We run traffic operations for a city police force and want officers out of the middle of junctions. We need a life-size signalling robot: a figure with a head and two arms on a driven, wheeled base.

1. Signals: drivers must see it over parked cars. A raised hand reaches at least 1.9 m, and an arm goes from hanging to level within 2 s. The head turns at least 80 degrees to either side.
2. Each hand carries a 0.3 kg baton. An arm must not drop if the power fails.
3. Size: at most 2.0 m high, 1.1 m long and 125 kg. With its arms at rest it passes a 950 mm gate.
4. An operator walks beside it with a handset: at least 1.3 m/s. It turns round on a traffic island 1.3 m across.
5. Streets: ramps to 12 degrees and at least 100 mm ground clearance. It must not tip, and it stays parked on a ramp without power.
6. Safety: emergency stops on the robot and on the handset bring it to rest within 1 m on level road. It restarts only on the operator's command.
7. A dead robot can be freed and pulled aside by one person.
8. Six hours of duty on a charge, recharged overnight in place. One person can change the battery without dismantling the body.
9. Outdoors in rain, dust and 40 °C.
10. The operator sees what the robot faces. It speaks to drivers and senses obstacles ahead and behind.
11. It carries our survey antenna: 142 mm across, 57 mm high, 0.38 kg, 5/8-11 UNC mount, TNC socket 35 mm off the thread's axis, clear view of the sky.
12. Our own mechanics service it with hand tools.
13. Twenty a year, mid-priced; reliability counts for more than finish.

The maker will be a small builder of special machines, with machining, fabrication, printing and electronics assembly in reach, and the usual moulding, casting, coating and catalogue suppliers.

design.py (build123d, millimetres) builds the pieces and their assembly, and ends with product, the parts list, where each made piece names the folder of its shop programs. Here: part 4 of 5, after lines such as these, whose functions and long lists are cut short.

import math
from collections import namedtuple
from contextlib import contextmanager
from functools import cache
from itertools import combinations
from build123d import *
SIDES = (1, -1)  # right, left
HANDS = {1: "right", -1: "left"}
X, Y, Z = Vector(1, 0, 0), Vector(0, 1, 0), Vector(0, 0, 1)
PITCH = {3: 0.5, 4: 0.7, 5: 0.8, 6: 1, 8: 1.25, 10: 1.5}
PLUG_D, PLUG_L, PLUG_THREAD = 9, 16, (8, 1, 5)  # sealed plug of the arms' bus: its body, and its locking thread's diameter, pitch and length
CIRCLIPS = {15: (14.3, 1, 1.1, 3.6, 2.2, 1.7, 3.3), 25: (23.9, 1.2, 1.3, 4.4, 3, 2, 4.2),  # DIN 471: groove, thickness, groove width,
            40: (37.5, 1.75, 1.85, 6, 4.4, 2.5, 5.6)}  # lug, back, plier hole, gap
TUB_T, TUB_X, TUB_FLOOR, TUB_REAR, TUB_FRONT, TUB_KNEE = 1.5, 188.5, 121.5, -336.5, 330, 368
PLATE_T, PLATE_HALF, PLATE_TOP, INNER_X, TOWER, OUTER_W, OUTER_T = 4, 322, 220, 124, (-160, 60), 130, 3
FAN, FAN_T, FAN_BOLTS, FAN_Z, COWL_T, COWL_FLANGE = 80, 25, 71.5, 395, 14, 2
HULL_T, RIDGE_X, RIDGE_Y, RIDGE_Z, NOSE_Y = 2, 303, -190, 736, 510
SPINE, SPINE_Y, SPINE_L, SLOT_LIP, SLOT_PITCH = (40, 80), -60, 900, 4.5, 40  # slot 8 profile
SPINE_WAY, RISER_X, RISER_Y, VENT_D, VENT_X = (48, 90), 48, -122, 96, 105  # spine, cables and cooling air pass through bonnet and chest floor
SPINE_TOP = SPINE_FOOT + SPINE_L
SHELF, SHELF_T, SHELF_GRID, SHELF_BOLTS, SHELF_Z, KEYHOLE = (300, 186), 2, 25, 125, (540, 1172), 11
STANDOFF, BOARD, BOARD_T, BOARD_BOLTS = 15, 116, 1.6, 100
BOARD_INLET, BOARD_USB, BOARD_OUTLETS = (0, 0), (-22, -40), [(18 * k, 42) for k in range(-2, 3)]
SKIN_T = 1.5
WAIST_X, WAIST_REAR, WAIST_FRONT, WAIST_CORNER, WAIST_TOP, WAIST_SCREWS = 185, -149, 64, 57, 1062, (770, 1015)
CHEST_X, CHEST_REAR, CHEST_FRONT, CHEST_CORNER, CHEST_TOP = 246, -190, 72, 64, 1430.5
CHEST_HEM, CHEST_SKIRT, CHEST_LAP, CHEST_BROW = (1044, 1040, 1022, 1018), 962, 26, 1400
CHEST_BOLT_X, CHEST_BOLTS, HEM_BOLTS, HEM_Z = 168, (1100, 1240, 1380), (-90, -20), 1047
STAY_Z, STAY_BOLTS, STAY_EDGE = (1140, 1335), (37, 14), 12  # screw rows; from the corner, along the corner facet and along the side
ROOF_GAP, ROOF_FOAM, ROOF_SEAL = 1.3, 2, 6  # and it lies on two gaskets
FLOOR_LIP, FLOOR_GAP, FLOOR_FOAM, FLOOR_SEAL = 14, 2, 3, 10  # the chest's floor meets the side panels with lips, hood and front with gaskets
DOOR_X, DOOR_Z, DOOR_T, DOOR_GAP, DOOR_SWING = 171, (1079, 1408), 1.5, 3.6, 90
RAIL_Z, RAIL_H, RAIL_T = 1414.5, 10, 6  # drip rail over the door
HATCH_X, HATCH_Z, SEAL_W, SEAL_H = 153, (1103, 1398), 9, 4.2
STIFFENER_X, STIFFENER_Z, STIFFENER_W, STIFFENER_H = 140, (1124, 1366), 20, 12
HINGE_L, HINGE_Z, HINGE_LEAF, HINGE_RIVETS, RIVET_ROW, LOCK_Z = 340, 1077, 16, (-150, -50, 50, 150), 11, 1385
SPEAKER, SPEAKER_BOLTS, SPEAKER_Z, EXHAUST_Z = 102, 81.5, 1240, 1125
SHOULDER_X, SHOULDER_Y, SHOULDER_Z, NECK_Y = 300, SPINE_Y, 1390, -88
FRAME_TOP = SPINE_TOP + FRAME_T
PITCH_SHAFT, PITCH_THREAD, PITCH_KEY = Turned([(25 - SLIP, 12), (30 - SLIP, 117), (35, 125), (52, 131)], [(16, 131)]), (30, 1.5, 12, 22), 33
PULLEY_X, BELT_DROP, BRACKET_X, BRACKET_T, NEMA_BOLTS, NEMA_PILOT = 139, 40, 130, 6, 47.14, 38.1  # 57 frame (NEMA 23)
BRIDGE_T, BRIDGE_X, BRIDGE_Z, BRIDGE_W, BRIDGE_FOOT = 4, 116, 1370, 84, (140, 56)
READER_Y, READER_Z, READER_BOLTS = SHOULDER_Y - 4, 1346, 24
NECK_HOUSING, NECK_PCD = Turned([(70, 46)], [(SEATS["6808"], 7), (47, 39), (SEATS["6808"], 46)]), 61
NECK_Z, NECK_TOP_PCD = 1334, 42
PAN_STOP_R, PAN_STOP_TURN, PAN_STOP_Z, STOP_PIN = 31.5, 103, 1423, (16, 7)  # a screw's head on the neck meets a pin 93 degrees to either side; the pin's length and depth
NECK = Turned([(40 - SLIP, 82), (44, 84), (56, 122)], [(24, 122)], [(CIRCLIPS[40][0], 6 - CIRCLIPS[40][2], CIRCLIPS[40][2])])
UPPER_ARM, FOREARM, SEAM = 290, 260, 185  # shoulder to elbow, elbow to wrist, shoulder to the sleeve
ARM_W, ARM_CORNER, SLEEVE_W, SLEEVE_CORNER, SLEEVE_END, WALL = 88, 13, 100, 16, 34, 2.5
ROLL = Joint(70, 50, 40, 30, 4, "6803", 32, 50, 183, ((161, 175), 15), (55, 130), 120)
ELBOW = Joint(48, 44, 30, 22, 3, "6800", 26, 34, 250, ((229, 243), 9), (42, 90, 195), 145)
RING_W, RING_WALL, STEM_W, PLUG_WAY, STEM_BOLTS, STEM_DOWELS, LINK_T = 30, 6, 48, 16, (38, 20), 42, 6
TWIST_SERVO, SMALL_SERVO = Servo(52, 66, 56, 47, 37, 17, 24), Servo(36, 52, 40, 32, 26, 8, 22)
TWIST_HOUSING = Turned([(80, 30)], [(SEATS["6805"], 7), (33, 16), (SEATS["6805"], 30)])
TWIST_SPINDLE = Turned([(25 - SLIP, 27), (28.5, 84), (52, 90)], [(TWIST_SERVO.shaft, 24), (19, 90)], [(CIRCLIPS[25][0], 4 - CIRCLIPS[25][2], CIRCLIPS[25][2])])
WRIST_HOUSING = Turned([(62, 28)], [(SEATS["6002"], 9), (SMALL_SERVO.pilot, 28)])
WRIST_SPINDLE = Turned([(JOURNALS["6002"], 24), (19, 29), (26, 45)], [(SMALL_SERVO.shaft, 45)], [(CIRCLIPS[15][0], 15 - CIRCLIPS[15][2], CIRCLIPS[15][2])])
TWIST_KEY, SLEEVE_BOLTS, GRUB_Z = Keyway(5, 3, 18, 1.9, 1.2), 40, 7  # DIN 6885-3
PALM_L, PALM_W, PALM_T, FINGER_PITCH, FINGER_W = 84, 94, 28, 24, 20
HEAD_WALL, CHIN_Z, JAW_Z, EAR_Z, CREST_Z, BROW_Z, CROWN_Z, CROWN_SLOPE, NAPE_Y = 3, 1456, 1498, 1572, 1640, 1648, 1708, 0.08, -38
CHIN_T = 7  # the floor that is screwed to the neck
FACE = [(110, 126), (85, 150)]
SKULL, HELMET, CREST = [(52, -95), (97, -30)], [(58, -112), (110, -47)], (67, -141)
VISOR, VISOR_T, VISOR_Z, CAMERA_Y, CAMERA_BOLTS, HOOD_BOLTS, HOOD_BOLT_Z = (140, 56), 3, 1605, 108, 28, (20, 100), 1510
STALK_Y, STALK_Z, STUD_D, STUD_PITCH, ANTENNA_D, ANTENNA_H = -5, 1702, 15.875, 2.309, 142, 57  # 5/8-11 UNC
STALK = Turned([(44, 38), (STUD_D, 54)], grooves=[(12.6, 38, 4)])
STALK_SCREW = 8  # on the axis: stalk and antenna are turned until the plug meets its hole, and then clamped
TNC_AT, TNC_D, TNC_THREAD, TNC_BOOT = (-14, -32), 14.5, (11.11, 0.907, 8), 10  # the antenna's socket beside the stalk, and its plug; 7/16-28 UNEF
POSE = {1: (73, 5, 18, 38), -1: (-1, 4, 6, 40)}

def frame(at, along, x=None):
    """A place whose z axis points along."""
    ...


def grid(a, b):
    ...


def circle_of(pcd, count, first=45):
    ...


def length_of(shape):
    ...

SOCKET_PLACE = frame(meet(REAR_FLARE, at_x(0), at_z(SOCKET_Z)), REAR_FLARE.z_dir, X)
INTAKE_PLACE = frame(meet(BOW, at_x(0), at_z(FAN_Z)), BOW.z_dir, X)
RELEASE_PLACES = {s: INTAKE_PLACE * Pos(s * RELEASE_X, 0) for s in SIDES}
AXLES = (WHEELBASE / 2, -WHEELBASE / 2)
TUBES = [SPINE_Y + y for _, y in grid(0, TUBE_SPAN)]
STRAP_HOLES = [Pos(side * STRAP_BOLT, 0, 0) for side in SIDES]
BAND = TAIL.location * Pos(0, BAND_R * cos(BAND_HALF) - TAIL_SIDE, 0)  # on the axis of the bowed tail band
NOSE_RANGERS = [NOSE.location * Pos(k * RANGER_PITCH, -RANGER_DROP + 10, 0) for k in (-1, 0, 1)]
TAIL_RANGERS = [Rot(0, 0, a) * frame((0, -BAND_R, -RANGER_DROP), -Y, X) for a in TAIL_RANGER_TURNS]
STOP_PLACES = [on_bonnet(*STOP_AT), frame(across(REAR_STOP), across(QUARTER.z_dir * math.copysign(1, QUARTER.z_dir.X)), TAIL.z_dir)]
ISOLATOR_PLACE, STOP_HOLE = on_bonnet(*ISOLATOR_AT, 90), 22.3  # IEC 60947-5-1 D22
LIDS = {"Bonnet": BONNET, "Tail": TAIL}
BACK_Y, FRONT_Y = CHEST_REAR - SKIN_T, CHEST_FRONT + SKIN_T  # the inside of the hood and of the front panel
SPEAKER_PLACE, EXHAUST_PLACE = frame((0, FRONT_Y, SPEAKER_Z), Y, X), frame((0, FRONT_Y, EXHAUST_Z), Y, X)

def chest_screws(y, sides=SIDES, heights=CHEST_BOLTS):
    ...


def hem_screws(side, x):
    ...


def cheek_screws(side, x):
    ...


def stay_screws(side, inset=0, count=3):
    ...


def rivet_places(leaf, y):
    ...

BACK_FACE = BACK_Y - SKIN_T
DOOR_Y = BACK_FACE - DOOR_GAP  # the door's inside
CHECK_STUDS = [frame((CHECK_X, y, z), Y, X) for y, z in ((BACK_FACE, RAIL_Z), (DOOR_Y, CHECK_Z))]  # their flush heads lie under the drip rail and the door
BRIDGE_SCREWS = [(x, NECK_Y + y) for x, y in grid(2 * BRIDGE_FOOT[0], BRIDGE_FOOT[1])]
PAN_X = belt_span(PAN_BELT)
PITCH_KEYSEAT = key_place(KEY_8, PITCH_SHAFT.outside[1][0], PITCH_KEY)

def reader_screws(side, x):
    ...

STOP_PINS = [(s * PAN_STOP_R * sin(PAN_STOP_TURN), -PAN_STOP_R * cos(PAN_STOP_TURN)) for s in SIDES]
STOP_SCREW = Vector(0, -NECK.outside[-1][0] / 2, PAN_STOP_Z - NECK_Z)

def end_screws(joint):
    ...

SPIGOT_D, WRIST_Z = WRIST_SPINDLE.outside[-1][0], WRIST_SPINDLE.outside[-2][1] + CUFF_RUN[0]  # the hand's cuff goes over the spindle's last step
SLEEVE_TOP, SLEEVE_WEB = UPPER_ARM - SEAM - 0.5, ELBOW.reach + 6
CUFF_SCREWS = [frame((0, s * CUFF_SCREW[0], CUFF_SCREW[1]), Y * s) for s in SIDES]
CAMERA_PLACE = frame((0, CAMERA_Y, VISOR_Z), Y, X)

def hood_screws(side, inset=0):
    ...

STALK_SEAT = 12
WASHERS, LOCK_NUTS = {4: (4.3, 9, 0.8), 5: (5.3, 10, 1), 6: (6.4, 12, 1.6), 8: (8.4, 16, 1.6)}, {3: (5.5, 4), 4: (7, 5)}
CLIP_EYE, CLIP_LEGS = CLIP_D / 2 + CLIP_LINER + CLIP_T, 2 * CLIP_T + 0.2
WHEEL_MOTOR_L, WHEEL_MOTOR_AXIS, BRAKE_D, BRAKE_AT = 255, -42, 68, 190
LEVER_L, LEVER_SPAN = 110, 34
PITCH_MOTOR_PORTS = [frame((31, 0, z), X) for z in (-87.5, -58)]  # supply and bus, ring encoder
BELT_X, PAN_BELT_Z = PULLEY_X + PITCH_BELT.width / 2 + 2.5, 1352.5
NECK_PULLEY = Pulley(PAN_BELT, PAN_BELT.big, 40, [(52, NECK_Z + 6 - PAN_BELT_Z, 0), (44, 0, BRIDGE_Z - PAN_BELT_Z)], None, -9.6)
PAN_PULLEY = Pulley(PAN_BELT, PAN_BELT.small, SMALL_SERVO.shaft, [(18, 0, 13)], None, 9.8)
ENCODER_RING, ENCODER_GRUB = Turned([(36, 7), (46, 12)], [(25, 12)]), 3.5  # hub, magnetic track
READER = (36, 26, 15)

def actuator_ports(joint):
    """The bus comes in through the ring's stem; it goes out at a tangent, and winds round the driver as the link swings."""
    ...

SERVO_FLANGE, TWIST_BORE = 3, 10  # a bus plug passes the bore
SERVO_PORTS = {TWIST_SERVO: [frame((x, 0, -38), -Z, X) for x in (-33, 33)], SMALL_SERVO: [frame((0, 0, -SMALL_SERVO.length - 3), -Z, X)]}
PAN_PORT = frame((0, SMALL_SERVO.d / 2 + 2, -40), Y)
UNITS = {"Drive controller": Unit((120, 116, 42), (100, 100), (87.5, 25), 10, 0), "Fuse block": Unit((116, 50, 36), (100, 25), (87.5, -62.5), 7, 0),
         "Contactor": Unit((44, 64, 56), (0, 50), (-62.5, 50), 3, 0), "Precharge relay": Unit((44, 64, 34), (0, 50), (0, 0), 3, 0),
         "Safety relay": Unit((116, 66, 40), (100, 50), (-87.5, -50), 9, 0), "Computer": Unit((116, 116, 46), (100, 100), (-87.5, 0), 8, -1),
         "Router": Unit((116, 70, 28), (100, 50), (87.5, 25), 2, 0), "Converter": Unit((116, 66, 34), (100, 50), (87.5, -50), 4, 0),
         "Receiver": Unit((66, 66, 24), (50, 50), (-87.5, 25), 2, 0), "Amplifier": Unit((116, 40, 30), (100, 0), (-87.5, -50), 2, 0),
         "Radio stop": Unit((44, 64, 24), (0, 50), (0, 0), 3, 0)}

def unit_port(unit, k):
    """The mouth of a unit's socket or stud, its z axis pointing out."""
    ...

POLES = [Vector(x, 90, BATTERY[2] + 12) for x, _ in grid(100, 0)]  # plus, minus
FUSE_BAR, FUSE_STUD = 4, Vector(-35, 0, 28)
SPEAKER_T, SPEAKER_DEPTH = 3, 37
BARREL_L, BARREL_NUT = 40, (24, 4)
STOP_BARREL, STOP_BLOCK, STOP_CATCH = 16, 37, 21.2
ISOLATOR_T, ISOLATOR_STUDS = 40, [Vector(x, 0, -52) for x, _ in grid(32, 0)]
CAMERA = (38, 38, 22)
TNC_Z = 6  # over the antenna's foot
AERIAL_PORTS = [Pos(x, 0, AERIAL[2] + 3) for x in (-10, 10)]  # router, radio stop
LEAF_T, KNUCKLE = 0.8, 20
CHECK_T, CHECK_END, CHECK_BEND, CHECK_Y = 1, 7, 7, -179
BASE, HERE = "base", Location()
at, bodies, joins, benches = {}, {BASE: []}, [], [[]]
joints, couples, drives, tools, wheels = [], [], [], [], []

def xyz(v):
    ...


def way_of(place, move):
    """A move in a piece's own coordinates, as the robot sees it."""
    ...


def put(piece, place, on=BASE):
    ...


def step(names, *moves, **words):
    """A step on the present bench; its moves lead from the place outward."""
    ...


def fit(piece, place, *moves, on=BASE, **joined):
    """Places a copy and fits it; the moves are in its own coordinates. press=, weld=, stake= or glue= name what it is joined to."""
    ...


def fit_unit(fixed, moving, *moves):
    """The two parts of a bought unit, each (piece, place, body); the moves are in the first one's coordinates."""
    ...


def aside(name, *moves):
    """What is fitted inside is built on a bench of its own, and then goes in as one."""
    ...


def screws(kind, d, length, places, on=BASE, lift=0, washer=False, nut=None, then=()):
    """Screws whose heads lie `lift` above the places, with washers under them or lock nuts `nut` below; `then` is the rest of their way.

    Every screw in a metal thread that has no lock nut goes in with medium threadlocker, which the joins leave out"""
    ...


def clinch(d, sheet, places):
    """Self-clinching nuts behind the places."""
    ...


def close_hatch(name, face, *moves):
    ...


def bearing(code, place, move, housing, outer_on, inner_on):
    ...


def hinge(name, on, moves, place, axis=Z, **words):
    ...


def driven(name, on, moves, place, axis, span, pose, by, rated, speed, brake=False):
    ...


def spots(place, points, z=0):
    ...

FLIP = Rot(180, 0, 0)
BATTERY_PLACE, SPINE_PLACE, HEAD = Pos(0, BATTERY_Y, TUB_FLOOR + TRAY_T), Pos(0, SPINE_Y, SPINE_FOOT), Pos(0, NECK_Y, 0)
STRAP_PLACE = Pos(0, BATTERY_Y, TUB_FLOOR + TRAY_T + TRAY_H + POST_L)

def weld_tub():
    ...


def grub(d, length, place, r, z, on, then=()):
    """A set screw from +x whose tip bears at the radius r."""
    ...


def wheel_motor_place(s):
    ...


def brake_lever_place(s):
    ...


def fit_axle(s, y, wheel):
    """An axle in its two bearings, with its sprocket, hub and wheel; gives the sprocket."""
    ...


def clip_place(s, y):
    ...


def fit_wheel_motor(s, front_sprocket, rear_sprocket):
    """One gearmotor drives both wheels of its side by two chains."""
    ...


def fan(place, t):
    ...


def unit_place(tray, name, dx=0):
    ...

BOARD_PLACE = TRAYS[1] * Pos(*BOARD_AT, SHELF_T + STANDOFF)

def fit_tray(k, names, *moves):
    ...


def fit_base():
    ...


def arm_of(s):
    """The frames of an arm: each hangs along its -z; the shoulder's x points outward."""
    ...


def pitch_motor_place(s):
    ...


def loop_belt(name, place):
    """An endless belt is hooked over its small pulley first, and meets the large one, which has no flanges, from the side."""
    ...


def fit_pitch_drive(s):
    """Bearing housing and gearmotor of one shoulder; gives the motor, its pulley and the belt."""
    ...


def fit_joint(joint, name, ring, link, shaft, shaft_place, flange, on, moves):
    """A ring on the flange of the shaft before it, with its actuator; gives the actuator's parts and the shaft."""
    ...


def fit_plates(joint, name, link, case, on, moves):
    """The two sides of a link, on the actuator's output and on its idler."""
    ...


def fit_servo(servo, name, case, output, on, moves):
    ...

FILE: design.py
def circlip(d, shape, place, on):
    """On the far side of its groove, against the bearing or, on the neck, the pulley."""
    _, z, width = shape.grooves[0]
    fit(f"Circlip {d}", place * Pos(0, 0, z + width - CIRCLIPS[d][1]), Z * -25, on=on)


def fit_arm(s, pitch_motor, small_pulley, belt):
    hand, arm = HANDS[s], arm_of(s)
    shoulder, upper, elbow, forearm, palm = (f"{hand} {link}" for link in ("shoulder", "upper arm", "elbow", "forearm", "hand"))
    shaft = arm.shoulder * Pos(-ROLL.reach - length_of(PITCH_SHAFT), 0, 0) * Rot(0, 90, 0)
    spindle = arm.elbow * Pos(0, 0, ELBOW.reach + length_of(TWIST_SPINDLE)) * FLIP * Rot(0, 0, 90)
    wrist = arm.forearm * Pos(0, 0, -FOREARM)
    wrist_spindle = wrist * Pos(0, 0, WRIST_Z) * Rot(0, 0, 90) * FLIP
    wrist_block, twist_block = arm.forearm * Pos(0, 0, -ELBOW.plate_l) * Rot(0, 0, 90), arm.upper * Pos(0, 0, -ROLL.plate_l)
    fore_link, upper_link = arm.forearm * frame((0, 0, 0), X, -Z), arm.upper * frame((0, 0, 0), Y, -Z)
    with aside(f"{hand} arm", X * s * 140):
        roll_unit, _ = fit_joint(ROLL, "Shoulder", arm.shoulder * Rot(-90, 0, 0), upper_link, "Pitch shaft", shaft, PITCH_SHAFT.outside[-2][1], shoulder, upper)
        upper_plates = fit_plates(ROLL, "Upper", upper_link, roll_unit[0], shoulder, upper)
        with aside(f"{hand} lower arm", way_of(arm.upper, Z * -110)):
            elbow_unit, twist_spindle = fit_joint(ELBOW, "Elbow", arm.elbow * Rot(0, 90, 0), fore_link, "Twist spindle", spindle, TWIST_SPINDLE.outside[-2][1], elbow, forearm)
            fore_plates = fit_plates(ELBOW, "Forearm", fore_link, elbow_unit[0], elbow, forearm)
            fit("Forearm root", arm.forearm, Z * -270, on=forearm)
            screws("Cap screw", 4, 8, [p * Pos(ELBOW.cover_bolts[0], 0, LINK_T + WALL) for p in fore_plates], forearm)
            with aside(f"{hand} wrist", way_of(arm.forearm, Z * -90)):
                block = fit("Wrist housing", wrist_block, on=forearm)
                ring = bearing("6002", wrist_block, Z * -15, block, forearm, palm)
                fit("Wrist spindle", wrist_spindle, Z * 30, on=palm, press=ring)
                circlip(15, WRIST_SPINDLE, wrist_spindle, palm)
                face = wrist_block * Pos(0, 0, length_of(WRIST_HOUSING)) * FLIP
                wrist_unit = fit_servo(SMALL_SERVO, "Small servo", face, face, forearm, palm)
                grub(4, 5, wrist_spindle, SMALL_SERVO.shaft / 2 - 0.5, GRUB_Z, palm)
            for plate, turn in zip(fore_plates, (0, 180)):
                screws("Sunk screw", 4, 12, spots(plate, end_screws(ELBOW), LINK_T), forearm)
                fit("Forearm cover", arm.forearm * Rot(0, 0, turn), X * 50, on=forearm)
                screws("Cap screw", 4, 8, [plate * Pos(z, 0, LINK_T + WALL) for z in ELBOW.cover_bolts[1:]], forearm)
            fit("Elbow sleeve", arm.elbow, Z * 180, on=elbow)
            screws("Cap screw", 4, 8, spots(arm.elbow, grid(SLEEVE_BOLTS, 0), SLEEVE_WEB + 3), elbow)
            with aside(f"{hand} twist housing", way_of(arm.upper, Z * 35)):
                block = fit("Twist housing", twist_block, on=upper)
                for z, way in ((0, -12), (TWIST_HOUSING.inside[1][1], 20)):
                    joins.append([bearing("6805", twist_block * Pos(0, 0, z), Z * way, block, upper, elbow), twist_spindle, "glue"])  # a sliding seat, with retaining compound
            circlip(25, TWIST_SPINDLE, spindle, elbow)
            face = twist_block * Pos(0, 0, length_of(TWIST_HOUSING)) * FLIP
            twist_unit = fit_servo(TWIST_SERVO, "Twist servo", face, spindle * Pos(0, 0, -3), upper, elbow)
        for plate, piece, way in zip(upper_plates, ("Drive side cover", "Idler side cover"), SIDES):
            screws("Sunk screw", 4, 12, spots(plate, end_screws(ROLL), LINK_T), upper)
            fit(piece, arm.upper, Y * 50 * way, on=upper)
            screws("Button screw", 4, 8, [plate * Pos(z, 0, LINK_T + WALL) for z in ROLL.cover_bolts], upper)
        grip = fit(f"{hand.title()} hand", wrist, Z * -25, on=palm)
        screws("Cap screw", 4, 12, [wrist * p for p in CUFF_SCREWS], palm)
    fit("Key 8x7x25", shaft * PITCH_KEYSEAT, Z * 8, X * -60, on=shoulder)
    inner_end = shaft.position.X * s
    pulley = fit("Pitch pulley", shaft * Pos(0, 0, BELT_X - inner_end), Z * -62, on=shoulder)
    fit("Shaft nut", shaft * Pos(0, 0, PULLEY_X - inner_end - 7), Z * -25, on=shoulder)
    fit("Encoder ring", shaft * Rot(0, 0, 180), Z * -15, on=shoulder)
    grub(4, 5, shaft * Rot(0, 0, 180), PITCH_SHAFT.outside[0][0] / 2, ENCODER_GRUB, shoulder)
    couples.append({"follows": f"{hand} pitch motor", "drive": f"{hand} shoulder pitch", "between": [small_pulley, pulley], "belt": belt})
    pitch, roll, twist, bend = POSE[s]
    # Each range is the joint's own. The controller keeps a hanging arm rolled out, clear of chest and hull, and a bent one from turning into the body.
    driven(f"{hand} shoulder pitch", BASE, shoulder, arm.shoulder, X * s, (-30, 180), pitch, pitch_motor, 25, 60, True)
    driven(f"{hand} shoulder roll", shoulder, upper, arm.shoulder, -Y, (0, 120), roll, roll_unit, 25, 60, True)
    driven(f"{hand} arm twist", upper, elbow, twist_block, Z * s, (-90, 90), twist, twist_unit, 8, 90)
    driven(f"{hand} elbow bend", elbow, forearm, arm.elbow, X, (0, 120), bend, elbow_unit, 10, 90)
    driven(f"{hand} wrist twist", forearm, palm, wrist, Z * s, (-90, 90), 0, wrist_unit, 2, 120)
    tools.append({"on": grip, "at": xyz((wrist * Pos(0, 0, -PALM_L)).position), "payload_kg": 0.3})


def reader_place(s):
    return frame((s * BRIDGE_X, READER_Y, READER_Z), X * s, Y * s)


PAN_PLACE = HEAD * Pos(PAN_X, 0, BRIDGE_Z) * FLIP


def fit_neck():
    neck_place, seat = HEAD * Pos(0, 0, NECK_Z), HEAD * Pos(0, 0, BRIDGE_Z)
    with aside("neck bridge", Y * -160):
        bridge = fit("Neck bridge", HERE)
        clinch(5, bridge, [p * FLIP for p in spots(HERE, BRIDGE_SCREWS, FRAME_TOP + BRIDGE_T)])
        for s in SIDES:
            fit("Encoder reader", reader_place(s), Z * 20)
            screws("Cap screw", 4, 10, reader_screws(s, BRIDGE_X - BRIDGE_T))
        with aside("neck housing", Z * 20):
            housing = fit("Neck housing", seat)
            rings = [bearing("6808", seat * Pos(0, 0, z), Z * way, housing, BASE, "head") for z, way in ((0, -12), (NECK_HOUSING.inside[1][1], 12))]
            for place in spots(seat, STOP_PINS, length_of(NECK_HOUSING) - STOP_PIN[1]):
                fit("Stop pin", place, Z * 10, press=housing)
        screws("Cap screw", 4, 12, spots(seat * FLIP, circle_of(NECK_PCD, 4), BRIDGE_T))
        fit("Neck", neck_place, Z * 100, on="head", glue=rings)  # sliding seats, with retaining compound
        screws("Cap screw", 4, 8, [neck_place * frame(STOP_SCREW, -Y)], "head")
        place = HEAD * Pos(0, 0, PAN_BELT_Z) * Rot(0, 0, -90)
        big = fit("Neck pulley", place, Z * -40, on="head")
        grub(4, 6, place, NECK.outside[0][0] / 2, NECK_PULLEY.grub, "head")
        circlip(40, NECK, neck_place, "head")
        shaft = PAN_PLACE * Rot(0, 0, 90)
        unit = fit_unit(("Small servo", PAN_PLACE, BASE), ("Small servo shaft", shaft, "pan motor"), Z * -30)
        screws("Cap screw", 3, 12, spots(PAN_PLACE * FLIP, grid(SMALL_SERVO.bolts, SMALL_SERVO.bolts)), lift=SERVO_FLANGE, nut=BRIDGE_T)
        place = shaft * Pos(0, 0, BRIDGE_Z - PAN_BELT_Z) * FLIP
        small = fit("Pan pulley", place, Z * -25, on="pan motor")
        grub(4, 5, place, SMALL_SERVO.shaft / 2 - 0.5, PAN_PULLEY.grub, "pan motor")
        couples.append({"follows": "pan motor", "drive": "head pan", "between": [small, big], "belt": loop_belt("Pan belt", HEAD * Pos(0, 0, PAN_BELT_Z))})
    screws("Cap screw", 5, 14, [p * FLIP for p in spots(HERE, BRIDGE_SCREWS, SPINE_TOP)], washer=True)
    hinge("pan motor", BASE, "pan motor", Pos(PAN_PLACE.position))
    driven("head pan", BASE, "head", seat, Z, (-90, 90), 0, unit, 3, 60)


HINGE_PLACE, LOCK_PLACE = Pos(0, BACK_FACE - DOOR_GAP / 2, HINGE_Z), frame((0, DOOR_Y - DOOR_T, LOCK_Z), -Y, Z)


def hang_door():
    with aside("door", Z * -18, Y * -30):
        door = fit("Back door", HERE, on="door")
        with aside("door stiffener", Y * 20):
            stiffener = fit("Door stiffener", frame((0, DOOR_Y, sum(STIFFENER_Z) / 2), Y, X), on="door", glue=door)
            fit("Clinch stud M4", CHECK_STUDS[1], Z * -12, on="door", press=stiffener)
        fit_unit(("Hood leaf", HINGE_PLACE, BASE), ("Door leaf", HINGE_PLACE, "door"), Y * 20)
        for place in rivet_places(1, DOOR_Y - DOOR_T):
            fit("Door rivet", place, Z * 10, on="door")
        fit_unit(("Lock barrel", LOCK_PLACE, "door"), ("Lock plug", LOCK_PLACE, "lock"), Z * 20)
        fit("Lock nut", LOCK_PLACE * Pos(0, 0, -DOOR_T) * FLIP, Z * 15, on="door")
        fit("Lock cam", LOCK_PLACE, Z * -10, on="lock")
    for place in rivet_places(0, BACK_FACE - LEAF_T):
        fit("Hood rivet", place, Z * 10)
    step([put("Check strap", HERE)], in_place="threaded")
    for stud, on in zip(CHECK_STUDS, (BASE, "door")):
        way = Z * 22, Y * (stud.position.Z - WAIST_TOP - 9), Z * 280  # from the open front, under the trays
        fit("Washer M4", stud * Pos(0, 0, SKIN_T + CHECK_T), *way, on=on)
        fit("Lock nut M4", stud * Pos(0, 0, SKIN_T + CHECK_T + WASHERS[4][2]), *way, on=on)
    hinge("lock", "door", "lock", LOCK_PLACE, range=[0, 90], holds_by=["Lock barrel-1", "Lock plug-1"])
    hinge("door", BASE, "door", HINGE_PLACE, X, range=[0, DOOR_SWING], after={"lock": 90}, holds_by="hand")

def close_chest():
    with aside("hood", Z * 420):
        hood = fit("Chest hood", HERE)
        fit("Clinch stud M4", CHECK_STUDS[0], Z * -12, press=hood)
        fit("Drip rail", frame((0, BACK_FACE, RAIL_Z), -Y, X), Z * 10, glue=hood)
        fit("Door gasket", frame((0, BACK_FACE, sum(HATCH_Z) / 2), -Y, X), Z * 20, glue=hood)
        for turn in (0, 180):
            fit("Roof gasket", Pos(0, (CHEST_FRONT + CHEST_REAR) / 2, CHEST_TOP - ROOF_FOAM) * Rot(0, 0, turn), X * -30, Z * -20, glue=hood)
        fit("Floor gasket", frame((0, BACK_Y, WAIST_TOP - FLOOR_LIP / 2), Y, X), Z * 10, glue=hood)
    screws("Button screw", 4, 8, chest_screws(BACK_Y) + chest_screws(FRONT_Y, heights=[CHEST_BROW + 14]), lift=SKIN_T)
    hang_door()
    with aside("chest front", Z * -12, Y * 60):
        front = fit("Chest front", HERE)
        fit("Floor gasket", frame((0, FRONT_Y, WAIST_TOP), -Y, X), Z * 10, glue=front)
        fit("Speaker", SPEAKER_PLACE, Z * -20)
        screws("Button screw", 4, 12, spots(SPEAKER_PLACE, grid(SPEAKER_BOLTS, SPEAKER_BOLTS)), lift=SKIN_T, nut=SPEAKER_T)
        fan(EXHAUST_PLACE, SKIN_T)
    screws("Button screw", 4, 8, chest_screws(FRONT_Y), lift=SKIN_T)


def fit_chest():
    with aside("shoulders", Z * 40):
        fit("Shoulder frame", HERE)
        pitch_drives = {s: fit_pitch_drive(s) for s in SIDES}
    screws("Cap screw", 8, 25, spots(Pos(0, SPINE_Y, FRAME_TOP), grid(0, SLOT_PITCH)))
    for s in SIDES:
        with aside(f"{HANDS[s]} chest side", X * s * 110):
            side = fit(f"{HANDS[s].title()} chest side", HERE)
            clinch(4, side, chest_screws(CHEST_REAR, [s]) + chest_screws(CHEST_FRONT, [s], (*CHEST_BOLTS, CHEST_BROW + 14)))
            with aside(f"{HANDS[s]} corner stay", X * -s * 90):
                stay = fit("Corner stay", HERE if s > 0 else Pos(0, 0, sum(STAY_Z)) * Rot(0, 180, 0))
                clinch(4, stay, stay_screws(s, SKIN_T))
            screws("Button screw", 4, 6, stay_screws(s), lift=SKIN_T)
        screws("Button screw", 4, 6, hem_screws(s, CHEST_X), lift=SKIN_T)
        screws("Button screw", 4, 8, cheek_screws(s, CHEST_X), lift=SKIN_T)
        fit_arm(s, *pitch_drives[s])
    fit_neck()
    fit_tray(1, ["Computer"], Y * -110)
    fit_tray(2, ["Router", "Converter", "Receiver", "Amplifier", "Radio stop"], Y * 110)
    close_chest()


STALK_PLACE, AERIAL_PLACE = HEAD * Pos(0, STALK_Y, STALK_Z), HEAD * frame((0, HELMET[0][1] + HEAD_WALL, VISOR_Z), Y, X)
TNC_PLACE = STALK_PLACE * Pos(*TNC_AT, STALK.outside[0][1] + TNC_Z)


def fit_head():
    fit("V-ring", HEAD * Pos(0, 0, CHEST_TOP + SKIN_T), Z * 30, on="head", press="Neck-1")
    with aside("jaw", Z * 20):
        jaw = fit("Jaw", HEAD, on="head")
        for place in [p for s in SIDES for p in hood_screws(s, HEAD_WALL + 0.1)]:
            fit("Insert M4", HEAD * place, Z * 10, on="head", press=jaw)  # knurled, and melted in
        fit("Camera", HEAD * CAMERA_PLACE, Z * 20, on="head")
        screws("Cap screw", 4, 10, spots(HEAD * CAMERA_PLACE * FLIP, grid(CAMERA_BOLTS, 0), 5), "head")
    screws("Cap screw", 4, 16, spots(HEAD, circle_of(NECK_TOP_PCD, 4), CHIN_Z + CHIN_T), "head", washer=True)
    with aside("head hood", Z * 190):
        hood = fit("Head hood", HEAD, on="head")
        fit("Visor", HEAD * frame((0, FACE[1][1] - VISOR_T, VISOR_Z), Y, X), Z * 10, on="head", glue=hood)
        fit("Aerial", AERIAL_PLACE, Z * 90, Y * 170, on="head", glue=hood)  # behind nylon, clear of all metal
        with aside("antenna", Z * 30):
            fit("Antenna stalk", STALK_PLACE, on="head")
            fit("Antenna", STALK_PLACE * Pos(0, 0, STALK.outside[0][1]), Z * 25, on="head")
            fit("Antenna plug", TNC_PLACE, Z * -15, on="head")
        screws("Cap screw", STALK_SCREW, 25, [STALK_PLACE * Pos(0, 0, -STALK_SEAT) * FLIP], "head", washer=True)
    screws("Button screw", 4, 10, [HEAD * p for s in SIDES for p in hood_screws(s)], "head")


FUSE_PLACE = BATTERY_PLACE * Pos(POLES[0])


def fit_power():
    """The battery goes in last through the bonnet, and comes out the same way with the robot standing whole."""
    fit("Battery", BATTERY_PLACE, Z * 150, Y * 70, Z * 450)
    with aside("battery strap", Z * 380):
        strap = fit("Battery strap", STRAP_PLACE)
        fit("Battery pad", STRAP_PLACE * FLIP, Z * 10, glue=strap)
    screws("Cap screw", 6, 14, [STRAP_PLACE * p for p in STRAP_HOLES], lift=PLATE_T)
    fit("Terminal fuse", FUSE_PLACE, Z * 340)
    screws("Hex bolt", 8, 16, [FUSE_PLACE], lift=FUSE_BAR, washer=True)
    screws("Hex bolt", 8, 12, [BATTERY_PLACE * Pos(POLES[1])], washer=True)
    for name, deck in LIDS.items():
        close_hatch(name, deck.offset(HULL_T))


def lay_out():
    weld_tub()
    sprockets = {s: [fit_axle(s, y, f"{HANDS[s]} {end} wheel") for y, end in zip(AXLES, ("front", "rear"))] for s in SIDES}
    for s in SIDES:
        fit_wheel_motor(s, *sprockets[s])
    fit_base()
    fit_chest()
    fit_head()
    fit_power()


# ======== Cables ========

def cable(d, start, *corners, finish="black rubber"):
    """A cable with rounded corners. Its ends are (socket, straight lead); a point on a moving body is (body, point).

    Outside the arms its plugs and lugs, and the ties that hold it to the trays, are left out"""
    def located(item):
        return item if isinstance(item[0], str) else (BASE, item)
    ends = [[(body, (socket * Pos(0, 0, z)).position) for z in (0, lead)] for body, (socket, lead) in map(located, (start, corners[-1]))]
    line = ends[0] + [(body, Vector(p)) for body, p in map(located, corners[:-1])] + ends[1][::-1]
    ways = [(b - a).normalized() for (_, a), (_, b) in zip(line, line[1:])]
    points = [(*line[0], ways[0])]
    for (body, p), u, v in zip(line[1:], ways, ways[1:]):
        back = 3.3 * d * math.tan(math.radians(u.get_angle(v) / 2))
        points += [(body, p - u * back, u), (body, p + v * back, v)]
    points.append((*line[-1], ways[-1]))
    points = [a for a, b in zip(points, points[1:]) if (b[1] - a[1]).length > 1] + points[-1:]
    return {"d": d, "finish": finish, "through": [[body, xyz(p), xyz(way)] for body, p, way in points]}


def port(tray, name, k, lead, dx=0):
    return unit_place(tray, name, dx) * unit_port(UNITS[name], k), lead


def on_board(spot, lead):
    return BOARD_PLACE * Pos(*spot, BOARD_T), lead


def barrel_end(place, t, dx, lead):
    return place * Pos(dx, 0, t - BARREL_L) * FLIP, lead


def clipped(s, dx, dz):
    """The run of a cable through both P-clips of a side, from front to rear, so far from the middle of the bundle."""
    return [xyz(clip_place(s, y).position + Vector(dx, run, CLIP_EYE + dz)) for y, run in zip(TUBES[::-1], (36, -36))]


def riser(s, dx, dy, top):
    """The run of a cable through the grommets of bonnet and chest floor."""
    return [(s * RISER_X + dx, RISER_Y + dy, z) for z in (675, top)]


def neck_run(dx, dy, low, high):
    return [(dx, NECK_Y + dy, low), ("head", (dx, NECK_Y + dy, high))]


def controller(k, lead):  # quick stop, plus and its tap, minus and its tap, RS-485, front and rear rangers, left and right motor
    return port(0, "Drive controller", k, lead)


def fuse(k, lead):  # battery rail in, 10 A, 3 A, 15 A, minus bus, drive rail in, 20 A
    return port(0, "Fuse block", k, lead)


def contactor(n, k, lead, lug=0):  # in, coil and mirror contact, out
    return port(0, "Contactor", k, lead, lug - 2 * SHELF_GRID * n)


def precharge(k, lead):  # coil, in, out
    return port(0, "Precharge relay", k, lead)


def safety(k, lead):  # rear and front stop button, second contactor, radio stop, first contactor, charger's pilot, precharge, quick stop, supply
    return port(0, "Safety relay", k, lead)


def converter(k, lead):  # exhaust fan, computer, supply, intake fan
    return port(2, "Converter", k, lead)


def computer(k, lead):
    return port(1, "Computer", k, lead)


def stud(n, lead):
    return ISOLATOR_PLACE * Pos(ISOLATOR_STUDS[n]) * FLIP, lead


def stop(n, lead):
    return STOP_PLACES[n] * Pos(0, 0, HULL_T + 6 - STOP_BARREL - STOP_BLOCK) * FLIP, lead


def wheel_motor(s, lead):
    return wheel_motor_place(s) * frame((WHEEL_MOTOR_L, 0, WHEEL_MOTOR_AXIS), X), lead


def brake_lever(s, lead):
    return brake_lever_place(s) * Pos(LEVER_L, 0) * FLIP, lead


def fan_lead(place, lead):
    return place * frame((-FAN / 2, 0, -FAN_T / 2), -X), lead


def base_cables():
    red, tail = {"finish": "red rubber"}, [BAND * p for p in TAIL_RANGERS]
    plus, minus = FUSE_PLACE * Pos(FUSE_STUD), BATTERY_PLACE * frame(POLES[1] + Vector(11, 0, -4), X)
    return [
        # Battery and drive rails
        cable(8, (plus, 8), (-165, 259, 513), stud(1, 9), **red),
        cable(8, stud(0, 7), (-180, 146, 486), (-166, 94, 422), *clipped(-1, 0, -2.5), (-84, -216, 439), contactor(0, 0, 22, 4.5), **red),
        cable(8, (minus, 17), (121, 202, 386), (137, 146, 388), *clipped(1, 0, -2.5), (103, -179, 454), controller(3, 29)),
        cable(8, contactor(0, 2, 18), contactor(1, 0, 47, -4), **red),
        cable(8, contactor(1, 2, 21, -4), (-95, -202, 604), controller(1, 23), **red),
        cable(6, contactor(0, 0, 65, -3), fuse(0, 13), **red),
        cable(6, controller(2, 22), fuse(5, 19), **red),
        cable(6, controller(4, 19), fuse(4, 62)),
        cable(10, controller(9, 22), wheel_motor(1, 52)),
        cable(10, controller(8, 28), wheel_motor(-1, 47)),
        # Precharge, stop circuit and charging
        cable(4, contactor(1, 0, 14, 3.5), (-54, -175, 552), precharge(1, 9), **red),
        cable(4, contactor(1, 2, 11, 3.5), (-59, -185, 614), precharge(2, 9), **red),
        cable(4, fuse(2, 26), safety(8, 17)),
        cable(4, stop(0, 8), (-184, 355, 517), (-158, 58, 424), *clipped(-1, -3.2, 3.1), (-141, -163, 436), safety(1, 13)),
        cable(4, stop(1, 8), safety(0, 10)),
        cable(4, safety(4, 10), (-75, -181, 560), contactor(0, 1, 11)),
        cable(4, safety(2, 10), (-122, -184, 571), contactor(1, 1, 8)),
        cable(3, safety(6, 12), precharge(0, 9)),
        cable(3, safety(7, 13), (-3, -160, 532), controller(0, 11)),
        cable(6, fuse(3, 7), barrel_end(SOCKET_PLACE, TUB_T, 3, 8)),
        cable(3, safety(5, 6), barrel_end(SOCKET_PLACE, TUB_T, -4, 6)),
        # Sensor bus
        cable(4, barrel_end(NOSE_RANGERS[0], HULL_T, -4, 7), (164, 139, 407), *clipped(1, 2.2, 3.7), (144, -143, 413), controller(6, 16)),
        cable(4, controller(7, 6), (111, -385, 622), barrel_end(tail[2], HULL_T, 4, 6)),
        # Bowden cables that free the wheel brakes
        cable(5, barrel_end(RELEASE_PLACES[1], TUB_T, 0, 6), (91, 13, 394), brake_lever(1, 12)),
        cable(5, barrel_end(RELEASE_PLACES[-1], TUB_T, 0, 6), (-102, 31, 392), brake_lever(-1, 9)),
        # Up the waist
        cable(8, fuse(6, 15), (148, -190, 527), (137, -189, 558), *riser(1, -2.2, 0, 1088), (69, -143, 1126), on_board(BOARD_INLET, 30)),
        cable(4, controller(5, 14), (90, -164, 651), *riser(1, 4.4, 0, 1078), (48, -139, 1086), computer(7, 13)),
        cable(6, fuse(1, 22), (15, -165, 567), (-22, -141, 626), *riser(-1, -3, -1.5, 1092), (-163, -107, 1112), (-175, -17, 1143), converter(2, 63)),
        cable(5, safety(3, 12), (-73, -207, 603), (-58, -187, 652), *riser(-1, 3.5, -1.5, 1086), (23, -118, 1091), (166, -105, 1103), (145, 48, 1128), port(2, "Radio stop", 0, 16)),
        cable(3, fan_lead(INTAKE_PLACE, 44), (-101, 332, 396), (-146, 53, 388), *clipped(-1, 2.2, 4), (-146, -82, 401), (-71, -84, 603), *riser(-1, 0.5, 4.3, 1076), (-113, 14, 1075), converter(3, 16)),
        # From ranger to ranger
        *[cable(4, barrel_end(a, HULL_T, 4 * s, 24), barrel_end(b, HULL_T, -4 * s, 24)) for row, s in ((NOSE_RANGERS, 1), (tail[::-1], -1)) for a, b in zip(row, row[1:])]]


def chest_cables():
    camera, boot = HEAD * CAMERA_PLACE * frame((-CAMERA[0] / 2, 0, CAMERA[2] / 2), -X), STALK_PLACE * Pos(*TNC_AT, -STALK_SEAT) * FLIP
    cables = [
        cable(5, converter(1, 16), (-136, 41, 1074), computer(6, 34)),
        cable(3, converter(0, 6), fan_lead(EXHAUST_PLACE, 14)),
        cable(4, computer(1, 34), (-146, 18, 1075), port(2, "Router", 1, 22)),
        cable(4, computer(2, 37), (-65, 18, 1067), (-6, 23, 1126), (41, 26, 1171), port(2, "Receiver", 1, 13)),
        cable(4, computer(3, 37), (-62, 10, 1067), (13, 21, 1090), (71, 28, 1107), port(2, "Amplifier", 0, 15)),
        cable(3, computer(0, 13), (-154, -100, 1105), (-153, 19, 1129), port(2, "Radio stop", 1, 11)),
        cable(4, computer(5, 13), (-44, -146, 1095), (37, -141, 1121), on_board(BOARD_USB, 9)),
        cable(3, port(2, "Amplifier", 1, 8), (50, 36, 1164), (SPEAKER_PLACE * frame((28, 0, -28), X), 9)),
        # Up the neck
        cable(4, computer(4, 25), (-65, -162, 1103), (-3, -144, 1282), *neck_run(-4, -4, 1300, 1510), ("head", (camera, 79))),
        cable(4, port(2, "Receiver", 0, 17), (56, 5, 1282), (14, -67, 1309), *neck_run(4, 4, 1316, 1560), ("head", (boot, 6))),
        cable(5, port(2, "Router", 0, 22), (-34, 20, 1258), (-25, 14, 1280), *neck_run(-4, 4, 1312, 1540), ("head", (AERIAL_PLACE * AERIAL_PORTS[0], 6))),
        cable(3, port(2, "Radio stop", 2, 12), (5, 7, 1289), *neck_run(4, -4, 1297, 1540), ("head", (AERIAL_PLACE * AERIAL_PORTS[1], 6))),
        # Head pan and shoulder pitch
        cable(4, on_board(BOARD_OUTLETS[2], 30), (PAN_PLACE * PAN_PORT, 41))]
    for s in SIDES:
        supply, encoder = (pitch_motor_place(s) * p for p in PITCH_MOTOR_PORTS)
        cables += [cable(5, on_board(BOARD_OUTLETS[2 + 2 * s], 30 + 10 * (s > 0)), (s * 42.5, -150 - 10 * (s > 0), 1388), (supply, 33)),
                   cable(3, (reader_place(s) * frame((s * READER[0] / 2, 7, READER[2] / 2), X * s), 18), (s * 123.5, -28, 1385), (encoder, 28))]
    return cables


def arm_cables(s):
    """One bus of 2 x 0.75 mm2 and a twisted pair runs through the hollow pitch shaft, and on from drive to drive, with a loop of slack at each joint."""
    arm = arm_of(s)
    shoulder, upper, elbow, forearm = (f"{HANDS[s]} {link}" for link in ("shoulder", "upper arm", "elbow", "forearm"))
    twist_servo = arm.upper * Pos(0, 0, length_of(TWIST_HOUSING) - ROLL.plate_l) * FLIP
    wrist_servo = arm.forearm * Pos(0, 0, length_of(WRIST_HOUSING) - ELBOW.plate_l) * FLIP
    roll_in, roll_out, twist_in, twist_out, elbow_in, elbow_out, wrist_in = (unit * p * Pos(0, 0, PLUG_L) for unit, ports in (
        (arm.shoulder * Rot(-90, 0, 0), actuator_ports(ROLL)), (twist_servo, SERVO_PORTS[TWIST_SERVO]),
        (arm.elbow * Rot(0, 90, 0), actuator_ports(ELBOW)), (wrist_servo, SERVO_PORTS[SMALL_SERVO])) for p in ports)

    def inside(link, body, *points):
        return [(body, (link * Pos(p)).position) for p in points]
    return [
        cable(5, on_board(BOARD_OUTLETS[2 + s], 50), (s * 100, -169, SHOULDER_Z), (s * 100, SHOULDER_Y, SHOULDER_Z), (shoulder, (roll_in, 20))),
        cable(5, (shoulder, (roll_out, 35)), *inside(arm.upper, upper, (29, -23.5, -78)), (upper, (twist_in, 19))),
        cable(5, (upper, (twist_out, 32)), *inside(arm.upper, upper, (0, 0, -67)), (elbow, (elbow_in, 20))),
        cable(5, (elbow, (elbow_out, 20)), *inside(arm.forearm, forearm, (-14, -24, -75), (6, 26, -108)), (forearm, (wrist_in, 22)))]


# ======== What each piece is ========

BLACK, YELLOW = "#23262b paint", "#b5e61d paint"
MADE = {("steel DC01", BLACK): ["Tub floor", "Right tub side", "Left tub side", "Hull rim", "Battery tray"],
        ("mild steel S235", BLACK): ["Outer plate", "Inner plate", "Cross tube", "Spine seat", "Tow eye"],
        ("mild steel S235", "zinc steel"): ["Spine gusset", "Motor bracket", "Battery strap"],
        ("steel C45", "zinc steel"): ["Axle"], ("steel C45", "blackened steel"): ["Pitch shaft"],
        ("aluminium 5052-H32", BLACK): ["Hull top", "Right flank", "Left flank", "Tail band", "Waist back", "Waist front", "Chest floor", "Chest hood", "Chest front",
                                        "Bonnet lid", "Tail lid", "Chain lid"],
        ("aluminium 5052-H32", YELLOW): ["Right skirt", "Left skirt", "Right chest side", "Left chest side", "Back door", "Drip rail"],
        ("aluminium 5052-H32", "aluminium"): ["Equipment tray", "Waist bracket", "Corner stay", "Shoulder frame", "Neck bridge", "Chain guard", "Door stiffener"],
        ("aluminium 6063-T6", "aluminium"): ["Spine"],
        ("aluminium 6061-T6", "#1c1e22 anodised"): ["Wheel hub", "Neck", "Shoulder ring", "Elbow ring"],
        ("aluminium 6061-T6", "aluminium"): ["Pitch housing", "Neck housing", "Twist housing", "Wrist housing", "Antenna stalk", "Upper drive plate",
                                             "Upper idler plate", "Forearm drive plate", "Forearm idler plate", "Bearing spacer"],
        ("aluminium 7075-T6", "aluminium"): ["Twist spindle"], ("aluminium 7075-T6", "#1c1e22 anodised"): ["Wrist spindle"],
        ("PA12", BLACK): ["Drive side cover", "Idler side cover", "Elbow sleeve", "Forearm root", "Right hand", "Left hand", "Head hood"],
        ("PA12", YELLOW): ["Forearm cover", "Jaw"],
        ("acrylic", "#15181c plastic"): ["Visor"], ("FR4", "green plastic"): ["Joint board"],
        ("foam", "black rubber"): ["Roof gasket", "Waist gasket", "Bonnet gasket", "Tail gasket", "Chain gasket", "Battery pad", "Floor gasket"]}  # soft closed-cell EPDM with an adhesive back


def thread(d, pitch, start, end, male=False):
    return {"male": male, "d": d, "pitch": pitch, "from": xyz(start), "to": xyz(end)}


def tapped(holes):
    return [thread(h.d, PITCH[h.d], h.at, h.at + h.along * h.depth) for h in holes]


def bus_threads(ports):
    return [thread(*PLUG_THREAD[:2], p.position, (p * Pos(0, 0, -PLUG_THREAD[2] - 1)).position) for p in ports]


def bought(name, material, finish, grams, threads=(), **words):
    return {"bought": name, "material": material, "finish": finish, "grams": grams, **({"threads": list(threads)} if threads else {}), **words}


def two_parts(names, title, finish, grams, threads=((), ())):
    """The fixed and the moving part of one unit."""
    return {name: bought(title, "steel", look, g, t) for name, look, g, t in zip(names, (finish, "steel"), grams, threads)}
